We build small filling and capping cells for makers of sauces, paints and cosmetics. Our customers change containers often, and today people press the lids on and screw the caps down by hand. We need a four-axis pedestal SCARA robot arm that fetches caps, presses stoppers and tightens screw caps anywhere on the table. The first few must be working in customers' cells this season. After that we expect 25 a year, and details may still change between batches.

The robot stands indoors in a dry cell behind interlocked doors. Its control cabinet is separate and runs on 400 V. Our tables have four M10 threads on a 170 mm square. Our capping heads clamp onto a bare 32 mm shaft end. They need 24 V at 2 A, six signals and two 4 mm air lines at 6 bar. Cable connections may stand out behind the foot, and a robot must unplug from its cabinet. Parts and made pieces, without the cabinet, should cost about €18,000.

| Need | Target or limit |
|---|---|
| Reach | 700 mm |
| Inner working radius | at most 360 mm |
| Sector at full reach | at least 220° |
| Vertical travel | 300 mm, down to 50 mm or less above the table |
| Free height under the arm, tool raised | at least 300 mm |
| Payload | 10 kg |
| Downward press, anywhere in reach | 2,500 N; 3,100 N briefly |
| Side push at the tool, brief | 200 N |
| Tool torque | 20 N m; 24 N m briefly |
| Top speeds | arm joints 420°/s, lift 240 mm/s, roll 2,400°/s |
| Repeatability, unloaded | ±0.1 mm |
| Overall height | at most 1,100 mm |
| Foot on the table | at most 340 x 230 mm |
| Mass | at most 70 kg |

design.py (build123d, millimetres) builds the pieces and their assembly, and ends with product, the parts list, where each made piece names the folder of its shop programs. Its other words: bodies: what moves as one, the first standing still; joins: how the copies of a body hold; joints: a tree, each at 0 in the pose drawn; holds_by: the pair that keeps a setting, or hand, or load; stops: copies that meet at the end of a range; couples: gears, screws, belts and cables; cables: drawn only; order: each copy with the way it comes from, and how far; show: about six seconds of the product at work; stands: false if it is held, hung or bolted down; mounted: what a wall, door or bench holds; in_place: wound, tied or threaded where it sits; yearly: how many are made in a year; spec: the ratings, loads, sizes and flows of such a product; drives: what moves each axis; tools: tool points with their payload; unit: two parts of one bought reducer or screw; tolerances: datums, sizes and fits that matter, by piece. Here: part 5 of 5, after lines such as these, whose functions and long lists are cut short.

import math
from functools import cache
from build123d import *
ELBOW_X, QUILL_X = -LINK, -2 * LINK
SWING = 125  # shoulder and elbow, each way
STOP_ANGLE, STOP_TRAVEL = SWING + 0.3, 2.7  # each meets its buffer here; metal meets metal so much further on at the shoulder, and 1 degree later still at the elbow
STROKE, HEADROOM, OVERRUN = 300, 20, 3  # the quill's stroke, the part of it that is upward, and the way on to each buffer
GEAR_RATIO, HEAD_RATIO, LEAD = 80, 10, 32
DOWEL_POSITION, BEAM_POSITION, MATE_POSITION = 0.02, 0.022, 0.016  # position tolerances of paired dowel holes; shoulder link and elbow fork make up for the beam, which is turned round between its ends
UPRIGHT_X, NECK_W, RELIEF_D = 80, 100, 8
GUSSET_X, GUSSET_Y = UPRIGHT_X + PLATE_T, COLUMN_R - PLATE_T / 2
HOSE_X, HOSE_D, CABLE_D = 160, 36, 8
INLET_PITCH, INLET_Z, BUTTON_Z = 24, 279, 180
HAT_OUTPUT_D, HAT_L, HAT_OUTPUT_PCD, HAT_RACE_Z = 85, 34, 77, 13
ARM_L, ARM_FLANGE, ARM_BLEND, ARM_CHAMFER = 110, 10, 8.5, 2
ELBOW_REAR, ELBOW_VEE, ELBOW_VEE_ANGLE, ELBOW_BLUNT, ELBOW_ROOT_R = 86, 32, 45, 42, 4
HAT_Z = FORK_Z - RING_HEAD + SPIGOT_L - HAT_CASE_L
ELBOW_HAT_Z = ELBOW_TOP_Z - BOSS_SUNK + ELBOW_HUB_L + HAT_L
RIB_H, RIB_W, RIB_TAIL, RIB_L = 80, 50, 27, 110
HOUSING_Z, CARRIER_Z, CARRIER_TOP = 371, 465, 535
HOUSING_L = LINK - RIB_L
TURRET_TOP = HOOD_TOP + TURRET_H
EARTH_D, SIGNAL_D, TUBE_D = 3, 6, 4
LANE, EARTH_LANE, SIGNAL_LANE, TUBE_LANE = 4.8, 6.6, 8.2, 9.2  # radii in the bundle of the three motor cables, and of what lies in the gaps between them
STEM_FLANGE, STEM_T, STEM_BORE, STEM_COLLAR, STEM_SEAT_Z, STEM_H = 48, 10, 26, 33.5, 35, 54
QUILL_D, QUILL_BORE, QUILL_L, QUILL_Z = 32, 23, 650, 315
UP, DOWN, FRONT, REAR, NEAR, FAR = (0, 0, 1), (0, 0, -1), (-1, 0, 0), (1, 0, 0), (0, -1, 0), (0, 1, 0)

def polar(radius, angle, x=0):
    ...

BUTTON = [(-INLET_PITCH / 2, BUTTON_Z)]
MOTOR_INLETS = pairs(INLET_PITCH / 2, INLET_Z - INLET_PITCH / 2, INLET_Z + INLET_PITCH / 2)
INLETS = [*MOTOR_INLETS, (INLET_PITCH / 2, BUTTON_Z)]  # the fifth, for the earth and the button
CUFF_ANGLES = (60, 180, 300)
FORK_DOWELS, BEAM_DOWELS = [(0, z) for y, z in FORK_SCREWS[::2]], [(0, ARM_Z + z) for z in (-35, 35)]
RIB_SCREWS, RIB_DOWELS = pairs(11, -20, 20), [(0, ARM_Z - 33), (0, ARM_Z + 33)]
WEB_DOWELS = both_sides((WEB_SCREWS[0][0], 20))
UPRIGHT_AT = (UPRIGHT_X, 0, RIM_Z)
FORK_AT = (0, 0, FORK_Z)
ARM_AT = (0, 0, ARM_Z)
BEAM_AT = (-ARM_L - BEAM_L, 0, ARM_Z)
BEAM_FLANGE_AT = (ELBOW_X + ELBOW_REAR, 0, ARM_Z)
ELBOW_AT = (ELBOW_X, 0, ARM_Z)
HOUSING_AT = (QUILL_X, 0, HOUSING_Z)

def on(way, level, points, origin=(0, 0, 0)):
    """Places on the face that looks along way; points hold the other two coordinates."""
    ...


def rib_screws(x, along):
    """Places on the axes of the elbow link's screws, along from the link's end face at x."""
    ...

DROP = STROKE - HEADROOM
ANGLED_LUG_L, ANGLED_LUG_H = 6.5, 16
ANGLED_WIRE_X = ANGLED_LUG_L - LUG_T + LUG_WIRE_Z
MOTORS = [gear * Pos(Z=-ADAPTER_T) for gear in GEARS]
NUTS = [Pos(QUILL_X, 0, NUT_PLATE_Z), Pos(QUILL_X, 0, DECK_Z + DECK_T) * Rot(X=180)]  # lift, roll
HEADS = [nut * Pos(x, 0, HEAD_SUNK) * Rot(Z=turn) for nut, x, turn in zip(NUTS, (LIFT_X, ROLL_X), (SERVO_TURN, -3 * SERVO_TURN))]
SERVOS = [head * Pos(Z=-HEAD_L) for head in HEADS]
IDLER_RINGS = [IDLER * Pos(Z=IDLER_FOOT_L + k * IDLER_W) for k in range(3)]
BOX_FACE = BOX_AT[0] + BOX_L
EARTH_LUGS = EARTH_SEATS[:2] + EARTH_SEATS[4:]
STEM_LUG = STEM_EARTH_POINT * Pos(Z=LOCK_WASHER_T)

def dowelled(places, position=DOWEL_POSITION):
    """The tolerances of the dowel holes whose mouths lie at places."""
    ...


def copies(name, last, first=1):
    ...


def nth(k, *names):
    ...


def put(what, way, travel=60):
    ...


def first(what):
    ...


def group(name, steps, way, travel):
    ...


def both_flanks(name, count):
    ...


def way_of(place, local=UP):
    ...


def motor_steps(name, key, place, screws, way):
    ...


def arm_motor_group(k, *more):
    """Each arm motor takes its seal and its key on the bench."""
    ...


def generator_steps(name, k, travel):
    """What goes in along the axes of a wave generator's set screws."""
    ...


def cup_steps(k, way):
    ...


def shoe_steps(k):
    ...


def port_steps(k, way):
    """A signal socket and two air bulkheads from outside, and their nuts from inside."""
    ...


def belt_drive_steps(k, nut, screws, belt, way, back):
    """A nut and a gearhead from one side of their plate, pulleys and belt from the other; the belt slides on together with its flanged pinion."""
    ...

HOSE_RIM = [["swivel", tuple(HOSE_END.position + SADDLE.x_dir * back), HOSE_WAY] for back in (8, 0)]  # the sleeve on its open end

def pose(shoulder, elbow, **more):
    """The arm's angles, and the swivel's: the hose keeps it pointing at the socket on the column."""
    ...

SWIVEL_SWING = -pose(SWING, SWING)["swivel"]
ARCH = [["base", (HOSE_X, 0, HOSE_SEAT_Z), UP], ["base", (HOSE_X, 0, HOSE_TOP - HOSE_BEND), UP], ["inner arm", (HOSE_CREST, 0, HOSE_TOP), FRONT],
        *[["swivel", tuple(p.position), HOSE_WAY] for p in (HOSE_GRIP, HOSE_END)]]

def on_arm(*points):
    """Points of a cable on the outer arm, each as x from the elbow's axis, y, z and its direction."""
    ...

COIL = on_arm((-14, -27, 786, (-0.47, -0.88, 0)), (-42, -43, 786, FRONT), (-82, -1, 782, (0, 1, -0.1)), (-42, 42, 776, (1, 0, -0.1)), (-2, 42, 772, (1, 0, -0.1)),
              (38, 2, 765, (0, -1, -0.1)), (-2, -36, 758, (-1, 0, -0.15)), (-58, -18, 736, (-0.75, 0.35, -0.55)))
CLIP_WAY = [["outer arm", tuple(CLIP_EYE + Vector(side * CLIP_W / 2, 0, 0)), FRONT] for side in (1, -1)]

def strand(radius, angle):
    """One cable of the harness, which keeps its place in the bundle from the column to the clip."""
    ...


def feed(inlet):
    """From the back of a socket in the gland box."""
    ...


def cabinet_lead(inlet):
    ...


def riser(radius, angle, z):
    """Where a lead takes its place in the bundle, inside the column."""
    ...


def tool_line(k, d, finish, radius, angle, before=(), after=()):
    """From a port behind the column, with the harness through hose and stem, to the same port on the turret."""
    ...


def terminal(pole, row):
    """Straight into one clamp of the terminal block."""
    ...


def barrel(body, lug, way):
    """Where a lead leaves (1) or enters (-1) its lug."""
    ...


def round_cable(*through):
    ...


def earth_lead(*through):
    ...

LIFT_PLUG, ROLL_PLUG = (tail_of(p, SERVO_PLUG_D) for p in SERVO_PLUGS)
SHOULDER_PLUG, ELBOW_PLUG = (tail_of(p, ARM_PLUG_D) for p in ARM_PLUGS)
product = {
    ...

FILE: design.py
    "tolerances": {
        # Reamed through the first piece into the second; upright and gussets stand on one plate for it
        "together": [["Upright", "Gusset"], ["Base plate", "Upright"], ["Carrier", "Lower housing"], ["Nut plate", "Web"]],
        "Upright": dowelled(on(FRONT, UPRIGHT_X, FORK_DOWELS, UPRIGHT_AT)),
        "Shoulder fork": dowelled(on(REAR, UPRIGHT_X, FORK_DOWELS, FORK_AT)),
        "Shoulder link": dowelled(on(FRONT, -ARM_L, BEAM_DOWELS, ARM_AT), MATE_POSITION),
        "Beam": dowelled(on(REAR, -ARM_L, BEAM_DOWELS, BEAM_AT) + on(FRONT, BEAM_AT[0], BEAM_DOWELS, BEAM_AT), BEAM_POSITION),
        "Beam flange": dowelled(on(FRONT, BEAM_FLANGE_AT[0], BEAM_DOWELS, BEAM_FLANGE_AT)),
        "Elbow fork": dowelled(on(REAR, ELBOW_X + ELBOW_REAR, BEAM_DOWELS, ELBOW_AT), MATE_POSITION),
        "Elbow link": dowelled(on(FRONT, ELBOW_X - RIB_L, RIB_DOWELS, ELBOW_AT)),
        "Lower housing": dowelled(on(REAR, QUILL_X + HOUSING_L, RIB_DOWELS, HOUSING_AT)),
        "Carrier": dowelled(on(UP, CARRIER_TOP - CARRIER_Z, WEB_DOWELS)),
        "Web": dowelled(on(DOWN, 0, [(0, y) for x, y in WEB_DOWELS])),
    },
    "joints": [
        {"name": "shoulder", "type": "hinge", "on": "base", "moves": "inner arm", "at": (0, 0, HAT_Z + HAT_RACE_Z), "axis": UP, "range": [-SWING, SWING]},
        {"name": "elbow", "type": "hinge", "on": "inner arm", "moves": "outer arm", "at": (ELBOW_X, 0, ELBOW_HAT_Z - HAT_RACE_Z), "axis": UP, "range": [-SWING, SWING]},
        {"name": "roll", "type": "hinge", "on": "outer arm", "moves": "spline nut", "at": tuple(NUTS[1].position), "axis": UP},
        {"name": "lift", "type": "slide", "on": "spline nut", "moves": "quill", "at": tuple(NUTS[1].position), "axis": UP, "range": [-DROP, HEADROOM]},
        {"name": "shoulder rotor", "type": "hinge", "on": "base", "moves": "shoulder rotor", "at": tuple(MOTORS[0].position), "axis": UP},
        *[{"name": name, "type": "hinge", "on": "outer arm", "moves": name, "at": tuple(place.position), "axis": UP} for name, place in (
            ("elbow rotor", MOTORS[1]), ("screw nut", NUTS[0]), ("lift pinion", HEADS[0]), ("roll pinion", HEADS[1]),
            ("lift rotor", SERVOS[0]), ("roll rotor", SERVOS[1]), *[(f"idler {k + 1}", ring) for k, ring in enumerate(IDLER_RINGS)])],
        {"name": "swivel", "type": "hinge", "on": "outer arm", "moves": "swivel", "at": (ELBOW_X, 0, TURRET_TOP + STEM_SEAT_Z), "axis": UP,
         "range": [-SWIVEL_SWING, SWIVEL_SWING], "holds_by": "load"},  # it has no stop: the hose turns and holds it
    ],

    "stops": [{"joint": "lift", "at": at, "between": nth(k, "Stop ring", "Buffer washer")} for k, at in ((1, -DROP - OVERRUN), (2, HEADROOM + OVERRUN))]
    + [{"joint": joint, "at": side * STOP_ANGLE, "between": [copy, f"{buffer}-{k}"]}
       for joint, copy, buffer in (("shoulder", "Shoulder link-1", "Shoe"), ("elbow", "Carrier-1", "Stop pad")) for k, side in ((1, 1), (2, -1))],
    "couples": [
        # Each flexspline stands still with its motor and the circular spline drives, which adds one to the ratio; the elbow's motor rides on the arm that it turns
        {"follows": "shoulder rotor", "drive": "shoulder", "ratio": GEAR_RATIO + 1, "between": ["Shoulder wave generator-1", "Shoulder gear output-1"], "unit": True},
        {"follows": "elbow rotor", "drive": "elbow", "ratio": -(GEAR_RATIO + 1), "between": ["Wave generator-1", "Gear output-1"], "unit": True},
        # The screw nut turns by the roll as well as by the lift (nut = roll - 360 x lift / lead), which the controller sees to; only the lift's share is coupled here
        {"follows": "screw nut", "drive": "lift", "ratio": -360 / LEAD, "between": ["Screw nut-1", "Quill-1"], "unit": True},
        {"follows": "lift pinion", "drive": "screw nut", "between": ["Pinion-1", "Nut pulley-1"], "belt": "Lift belt-1"},
        *[{"follows": f"idler {k}", "drive": "screw nut", "between": [f"Idler outer ring-{k}", "Nut pulley-1"], "belt": "Lift belt-1", "crossed": True} for k in (1, 2, 3)],
        {"follows": "lift rotor", "drive": "lift pinion", "ratio": HEAD_RATIO, "between": ["Gearhead input-1", "Gearhead output-1"], "unit": True},
        {"follows": "roll pinion", "drive": "roll", "between": ["Pinion-2", "Nut pulley-2"], "belt": "Roll belt-1"},
        {"follows": "roll rotor", "drive": "roll pinion", "ratio": HEAD_RATIO, "between": ["Gearhead input-2", "Gearhead output-2"], "unit": True},
    ],
    # Shoulder and elbow are rated by their gears, lift and roll by motor, gearing and current limit. The lift is geared slow and strong, for capping and pressing.
    # Its peak thrust at full reach puts 11 kN across the shoulder's bearings (static ratings 44 and 35.8 kN); its rated thrust tilts the column's top by
    # 3.6 mrad and the screw nut's seat by 0.6.
    # The buffers stop the loaded arm from 84 degrees a second with under 300 N m on a gear, before metal meets metal.
    "drives": [
        {"joint": "shoulder", "by": ["Arm motor stator-1", "Arm motor rotor-1"], "rated": 82, "peak": 178, "speed": 420, "brake": True},
        {"joint": "elbow", "by": ["Arm motor stator-2", "Arm motor rotor-2"], "rated": 82, "peak": 178, "speed": 420, "brake": True},
        {"joint": "lift", "by": ["Lift motor stator-1", "Lift motor rotor-1"], "rated": 2500, "peak": 3100, "speed": 240, "brake": True, "with": "roll"},
        {"joint": "roll", "by": ["Roll motor stator-1", "Roll motor rotor-1"], "rated": 20, "peak": 24, "speed": 2400, "brake": True},
    ],
    "tools": [{"on": "Quill-1", "at": (QUILL_X, 0, QUILL_Z), "payload_kg": 10}],
    "spec": {"grams": 59000, "volts": 400,
             "loads": [{"on": "Quill-1", "newtons": 2500, "way": UP, "at": (QUILL_X, 0, QUILL_Z)}, {"on": "Quill-1", "newtons": 200, "way": FAR, "at": (QUILL_X, 0, QUILL_Z)}]},
    # The robot works behind the interlocked doors of its cell; the hood's vent and the joints are not finger-safe. The controller's workspace
    # monitor keeps the quill out of the 100 mm wide lane behind the column in which the cables leave, and keeps shoulder and elbow from coming within
    # 10 degrees of their ends together. Its safe speed limit falls toward each end of a range, so that no trip or mains failure meets a buffer faster than it bears.
    # Rails, all fused in the control cabinet. Its two-channel stop circuit (category 1) first ramps the motors down at their current limits, then
    # takes the torque off and lets the brakes close. If the mains fail, an arm brake puts 200 N m at most on its gear, which bears 332.
    #   motor phases, 400 V from one amplifier an axis: shoulder and elbow 2 A, 4 A peak (2.9 N m, which is all that their gears bear); lift 2 A, 2.45 A peak (3100 N);
    #     roll 2 A, 2.4 A peak (24 N m)
    #   brakes, 24 V from each amplifier's brake output: 0.6 A on shoulder and elbow, 0.3 A on lift and roll
    #   encoders and winding thermistors, 10 V, 0.1 A on one data pair to each amplifier's feedback input
    #   brake button, 24 V 20 mA to the controller's release input: with the torque off, the brakes are open for as long as it is pressed, and the
    #     shorted lift motor lets the quill sink slowly; its LED, 15 mA, hangs on the controller's "brakes open" output
    #   tool, 24 V 2 A and six signals from the controller's I/O on one cable (8 x 0.25 mm2), and air at 6 bar in two 4 mm tubes: from the column's port plate
    #     through the hose to the ports in the turret's far wall, from where the tool's own leads go down the hollow quill
    # One hybrid cable a motor (4 x 0.5 mm2 with earth and screen, brake pair, data pair) runs from the motor's plug to its coded socket in the gland box; three of
    # them share the hose. Each is threaded from its motor with the socket's 12 mm insert first, which then clips into the socket from inside; so the robot unplugs
    # from its cabinet, and a worn cable is changed on the robot alone.
    # The service socket, whose cabinet cable is left out, brings the earth and the button's three cores (4 x 1.5 mm2) to the terminal block. Leads of 2.5 mm2 bond
    # column, outer arm and swivel stem, each on a screw of its own with a serrated washer on bare metal.
    "cables": [
        {"d": HOSE_D, "finish": "#6e6e6e plastic", "through": ARCH},
        {"d": HOSE_D + 1, "finish": "#555555 plastic", "through": HOSE_RIM},
        *[round_cable(*cabinet_lead(inlet)) for inlet in MOTOR_INLETS],
        round_cable(*feed(INLETS[1]), ["base", (GUSSET_X - 6, 0, INLETS[1][1]), FRONT], ["base", (SHOULDER_PLUG[0], 0, INLETS[1][1] - 30), DOWN], ["base", SHOULDER_PLUG, DOWN]),
        round_cable(*feed(INLETS[0]), *strand(LANE, 240), *on_arm((-145, -26, 688, (0, -0.5, -0.87)), (-118, -42, 664, (1, -0.2, 0)), (-98, -46, 664, (1, -0.2, 0)), (-72, -54, 638, DOWN),
                                                                  (-72, -56, 605, DOWN), (-68, -28, 577, FAR), (ELBOW_PLUG[0] - ELBOW_X, 0, 605, UP)), ["outer arm", ELBOW_PLUG, UP]),
        round_cable(*feed(INLETS[3]), *strand(LANE, 120), *on_arm((-195, 8, 712, (-1, 0.4, 0))), ["outer arm", (*LIFT_PLUG[:2], 660), DOWN], ["outer arm", LIFT_PLUG, DOWN]),
        round_cable(*feed(INLETS[2]), *strand(LANE, 0), ["outer arm", (ROLL_PLUG[0] + 26, ROLL_PLUG[1] - 6, 722), (-1, 0.3, 0)], ["outer arm", ROLL_PLUG, DOWN]),
        round_cable(*feed(INLETS[4]), *terminal(2, 1)),  # its four cores are drawn as one up to the block
        *[{"d": 2, "finish": "black rubber", "through": [["base", (BOX_FACE - 14, BUTTON[0][0] + 4 * (pole - 1), BUTTON_Z), FRONT], *terminal(pole, -1)]} for pole in range(3)],
        earth_lead(barrel("base", EARTH_LUGS[0], 1), *terminal(3, -1)),
        earth_lead(barrel("base", EARTH_LUGS[1], 1), ["base", (152, 32, 310), (-0.2, -1, 0.5)], ["base", (148, -4, 336), (0.2, -1, 1)], ["base", (158, -12, 358), (0.5, 0.1, 1)],
                   riser(EARTH_LANE, 300, 390), *strand(EARTH_LANE, 300)[1:], *on_arm((-155, -32, 680, DOWN)), barrel("outer arm", EARTH_LUGS[2], -1)),
        earth_lead(["outer arm", tuple((STEM_LUG * Pos(ANGLED_WIRE_X, 0, ANGLED_LUG_H)).position), DOWN], *on_arm((-4, -10, 779, FRONT), (-52, -26, 779, FRONT)),
                   *strand(EARTH_LANE, 60)[2 - len(COIL + CLIP_WAY):], *on_arm((-147, 22, 668, DOWN)), barrel("outer arm", EARTH_LUGS[3], -1)),
        tool_line(0, SIGNAL_D, "#4a4a4a rubber", SIGNAL_LANE, 180, [["base", (HOSE_X - 2, -14, 420), (-0.4, 0, 1)]], on_arm((3, 23, 795, (-0.5, 1, -0.1)))),
        tool_line(1, TUBE_D, "#4a4a4a plastic", TUBE_LANE, 74),
        tool_line(2, TUBE_D, "#4a4a4a plastic", TUBE_LANE, 46),
    ],
    # Joint faces go together degreased, and screws in metal with medium threadlocker. Threadlocker crazes clear plastics: the screws through
    # those are nylon-patched or have lock nuts, and take 0.5 N m only. Lower housing and web have had their upper dowel holes drilled through the
    # carrier's and the nut plate's, with mandrels holding the seats in line, and the upright its lower ones through the base plate's, so these pieces stay together as sets.
    "order": [
        first("Base plate-1"),
        put(copies("Foot dowel", 2), UP, 20),
        *group("column", [first("Upright-1"), put(copies("Gusset", 2), REAR, 20), put(copies("Gusset dowel", 4), FRONT, 40), put(copies("Gusset screw", 8), FRONT, 40),
                          put("Terminal plate-1", REAR, 110), put(copies("Terminal plate screw", 4), FRONT, 40),
                          put("Terminal block-1", REAR, 100), put(copies("Terminal block screw", 2), REAR, 100),
                          put(copies("Earth lock washer", 2), NEAR, 10), put(copies("Earth lug", 2), NEAR, 10), put(copies("Earth screw", 2), NEAR, 30),
                          put(copies("Earth lock washer", 4, 3), FAR, 10), put(copies("Earth screw", 4, 3), FAR, 30)], UP, 30),
        put(copies("Foot screw", 8), DOWN),
        put(copies("Fork dowel", 2), FRONT, 20), put("Shoulder fork-1", FRONT, 30), put(copies("Fork screw", 4), FRONT, 180),
        *group("rear plate", [first("Rear plate-1"), put("Shelf-1", FRONT, 30), put(copies("Rear plate screw", 2), DOWN, 40)], UP, 480),
        put(copies("Foot screw", 10, 9), DOWN),
        put("Shear plate-1", UP, 170), put("Shear plate dowel-1", FRONT, 170), put("Shear plate dowel-2", REAR, 40), put(copies("Shear plate screw", 4), REAR, 110),
        *shoe_steps(1), *shoe_steps(2),
        put("Shoulder link-1", FRONT, 120),
        put("Gear ring-1", DOWN, 30), put(copies("Gear ring screw", 6), DOWN),
        *group("shoulder gear", [first("Gear housing-1"), put("Housing O-ring-1", UP, 20), put(nth(1, "Shoulder gear case", "Shoulder gear output"), UP, 20),
                                 put("Shoulder wave generator-1", UP, 70), put("Hub O-ring-1", UP, 20), put("Output hub-1", UP, 20), put(copies("Hub screw", 16), UP, 40)], DOWN, 90),
        put(copies("Shoulder gear screw", 12), DOWN), put("Trunnion-1", UP, 80), put(copies("Shoulder link screw", 6), UP, 200),
        *group("adapter", [first("Motor adapter-1"), put("Gear O-ring-1", UP, 20), put("Motor O-ring-1", DOWN, 20)], DOWN, 30), put(copies("Adapter screw", 6), DOWN, 30),
        arm_motor_group(1),
        {"put": ["@Arm motor 1"], "path": [(0, 0, -50), (-220, 0, 0)]}, put(copies("Arm motor screw", 4), DOWN, 200), put("Arm motor plug-1", UP, 20),
        *generator_steps("Generator screw", 1, 70), *generator_steps("Filler plug", 1, 20),
        *cup_steps(1, UP),
        put("Top plate-1", UP, 30), put(copies("Yoke screw", 3) + copies("Top plate screw", 2), UP, 50),
        put("Cap-1", UP), put("Cap screw-1", UP), put("Hose socket-1", UP), put(copies("Socket screw", 3), DOWN, 40),
        put("Hose cuff-1", UP), *[put(f"Cuff screw-{k + 1}", (*polar(1, angle), 0), 15) for k, angle in enumerate(CUFF_ANGLES)],
        *group("port plate", [first("Port plate-1"), *port_steps(1, REAR)], REAR, 30), put(copies("Port plate screw", 4), REAR, 20),
        put("Side panel-1", NEAR, 40), put("Side panel-2", FAR, 40),
        put(copies("Side panel screw", 3) + copies("Side panel screw", 9, 7), NEAR, 30), put(copies("Side panel screw", 6, 4) + copies("Side panel screw", 12, 10), FAR, 30),
        *group("rear panel", [first("Gland box-1"), put("Rear panel-1", FRONT, 20), put(copies("Gland box screw", 4), FRONT, 20),
                              put(copies("Base socket", 4) + ["Service socket-1"], REAR, 20), put("Brake button-1", REAR, 20)], REAR, 30),
        put(copies("Rear panel screw", 4), REAR, 20), put(copies("Cabinet plug", 4), REAR, 20),
        put("Column cover-1", FRONT, 320), *both_flanks("Cover screw", 8),
        put(copies("Beam dowel", 2), FRONT, 30), put("Beam-1", FRONT, 30), put(copies("Elbow dowel", 2), FRONT, 30), put("Beam flange-1", FRONT, 30),
        put("Elbow fork-1", FRONT, 40), put(copies("Tie screw", 4), FRONT, 310),
        *both_flanks("Stop pad", 2), *both_flanks("Pad sleeve", 4), *both_flanks("Pad washer", 4), *both_flanks("Pad screw", 4),
        *group("carrier", [first("Carrier-1"), *[put(f"Band pin-{k}", way, 20) for k, way in ((1, FRONT), (2, REAR))], put(copies("Web dowel", 2), UP, 20),
                           put("Housing O-ring-2", DOWN), put(nth(1, "Gear case", "Gear output"), DOWN, 80), put(copies("Elbow gear screw", 12), DOWN),
                           put("Hub O-ring-2", DOWN, 30), put("Elbow hub-1", DOWN, 30), put(copies("Elbow hub screw, thread lock", 16), DOWN, 40),
                           put("Grease plug-1", NEAR, 40), put("Post-1", UP, 80), put("Post foot screw-1", DOWN, 30)], UP, 40),
        put(copies("Elbow output screw", 8), DOWN, 170),
        *group("lower housing", [first("Lower housing-1"), put(copies("Elbow link dowel", 2), REAR, 20), put("Elbow link-1", REAR, 20),
                                 *[put(copy, way_of(place), 150) for copy, place in zip(copies("Elbow link screw", 4), rib_screws(0, 0))]], FRONT, 470),
        put(copies("Carrier dowel", 2), UP, 90), put(copies("Carrier screw", 6), UP, 90),
        put("Support pin-1", DOWN, 100), put("Pin screw-1", DOWN, 110), *cup_steps(2, DOWN),
        *belt_drive_steps(2, "Spline nut-1", copies("Nut flange screw", 10, 5), "Roll belt-1", DOWN, UP),
        put("Web-1", UP, 20),
        *group("nut plate", [first("Nut plate-1"), *belt_drive_steps(1, "Screw nut-1", copies("Nut flange screw", 4), "Lift belt-1", UP, DOWN),
                             put("Nut bracket-1", DOWN, 100), put(copies("Ledge screw", 2), DOWN, 100),
                             *motor_steps("Lift motor", "Servo key-1", SERVOS[0], copies("Servo screw", 4), DOWN), put("Servo plug-1", UP, 20)], UP, 260),
        put(copies("Nut plate dowel", 2), UP, 30), put(copies("Web screw", 2) + copies("Bracket screw", 2), UP, 130),
        put("Quill-1", UP, 420), put("Stop ring-1", UP, 20), put("Stop ring-2", DOWN, 100), put("Post head screw-1", UP),
        put("Idler eccentric-1", UP, 40), *[put(nth(k, "Idler inner ring", "Idler outer ring"), UP, 40) for k in (1, 2, 3)], put("Idler washer-1", UP, 20), put("Idler screw-1", UP),
        *motor_steps("Roll motor", "Servo key-2", SERVOS[1], copies("Servo screw", 8, 5), UP), put("Servo plug-2", UP, 30),
        put("Belt cover-1", DOWN, 70), put(copies("Belt cover screw", 6), DOWN, 20), put("Window-1", NEAR, 20), put(copies("Window screw", 2), NEAR, 20),
        put("Motor O-ring-2", UP, 20), arm_motor_group(2, put("Wave generator-1", DOWN), *generator_steps("Generator screw", 2, 30)),
        put("@Arm motor 2", UP, 250), put(copies("Elbow motor screw", 4), UP, 200), put("Arm motor plug-2", DOWN, 20),
        put(copies("Earth lock washer", 6, 5), UP, 10), put(copies("Earth lug", 4, 3), UP, 10), put(copies("Arm earth screw", 2), UP, 30),
        put("Clip post-1", UP, 20), put("Harness clip-1", UP, 20), put("Clip screw-1", UP, 30),
        put(copies("Standoff", 4), UP, 70),
        # Each band is lowered just outside its pin and pushed onto it
        {"put": ["Hood band-1"], "path": [(-6, 0, 0), (0, 0, 450)]}, {"put": ["Hood band-2"], "path": [(6, 0, 0), (0, 0, 250)]},
        put(copies("Latch backing", 2), FAR, 10), put(copies("Latch backing", 4, 3), NEAR, 10), *both_flanks("Catch plate", 2),
        {"put": ["Toggle latch-1"], "path": [(-4, 0, 0), (0, -30, 0)]}, {"put": ["Toggle latch-2"], "path": [(-4, 0, 0), (0, 30, 0)]}, *both_flanks("Latch screw", 8),
        *group("hood", [first("Turret-1"), put(copies("Stem sleeve", 3), UP, 20), put("Swivel stem-1", UP, 20), put(copies("Stem washer", 3), DOWN, 110), put(copies("Stem screw", 3), DOWN, 110),
                        *[put(copy, DOWN, 110) for copy in nth(1, "Stem lock washer", "Stem lug", "Stem earth screw")], *port_steps(2, FAR),
                        put("Hood-1", DOWN, 20), put(copies("Turret screw", 3), UP, 110), put(copies("Turret washer", 3), DOWN, 100), put(copies("Turret nut", 3), DOWN, 100)], UP, 340),
        put(copies("Hood screw", 4), UP, 30),
        put("Swivel ring-1", UP), *[put(nth(k, "Swivel bearing inner ring", "Swivel bearing outer ring"), UP, 30) for k in (1, 2)],
        put("Swivel snap ring-1", UP, 15), put("Stem snap ring-1", UP, 15), put("Stem liner-1", UP, 70),
        put("Hose strap-1", UP, 20), put(copies("Strap screw", 2), UP, 20), {"put": ["Hose tie-1"], "in_place": "tied"},
    ],
    "show": [
        {"move": pose(55, 70, lift=-60), "seconds": 1},
        {"move": {"lift": -180}, "seconds": 0.8},
        {"move": {"lift": -60}, "seconds": 0.8},
        {"move": pose(-75, -60, roll=180), "seconds": 1.3},
        {"move": {"lift": -160}, "seconds": 0.7},
        {"move": {"lift": -170, "roll": -720}, "seconds": 0.8, "steady": True},
        {"move": pose(0, 0, lift=0), "seconds": 1.2},
    ],
}
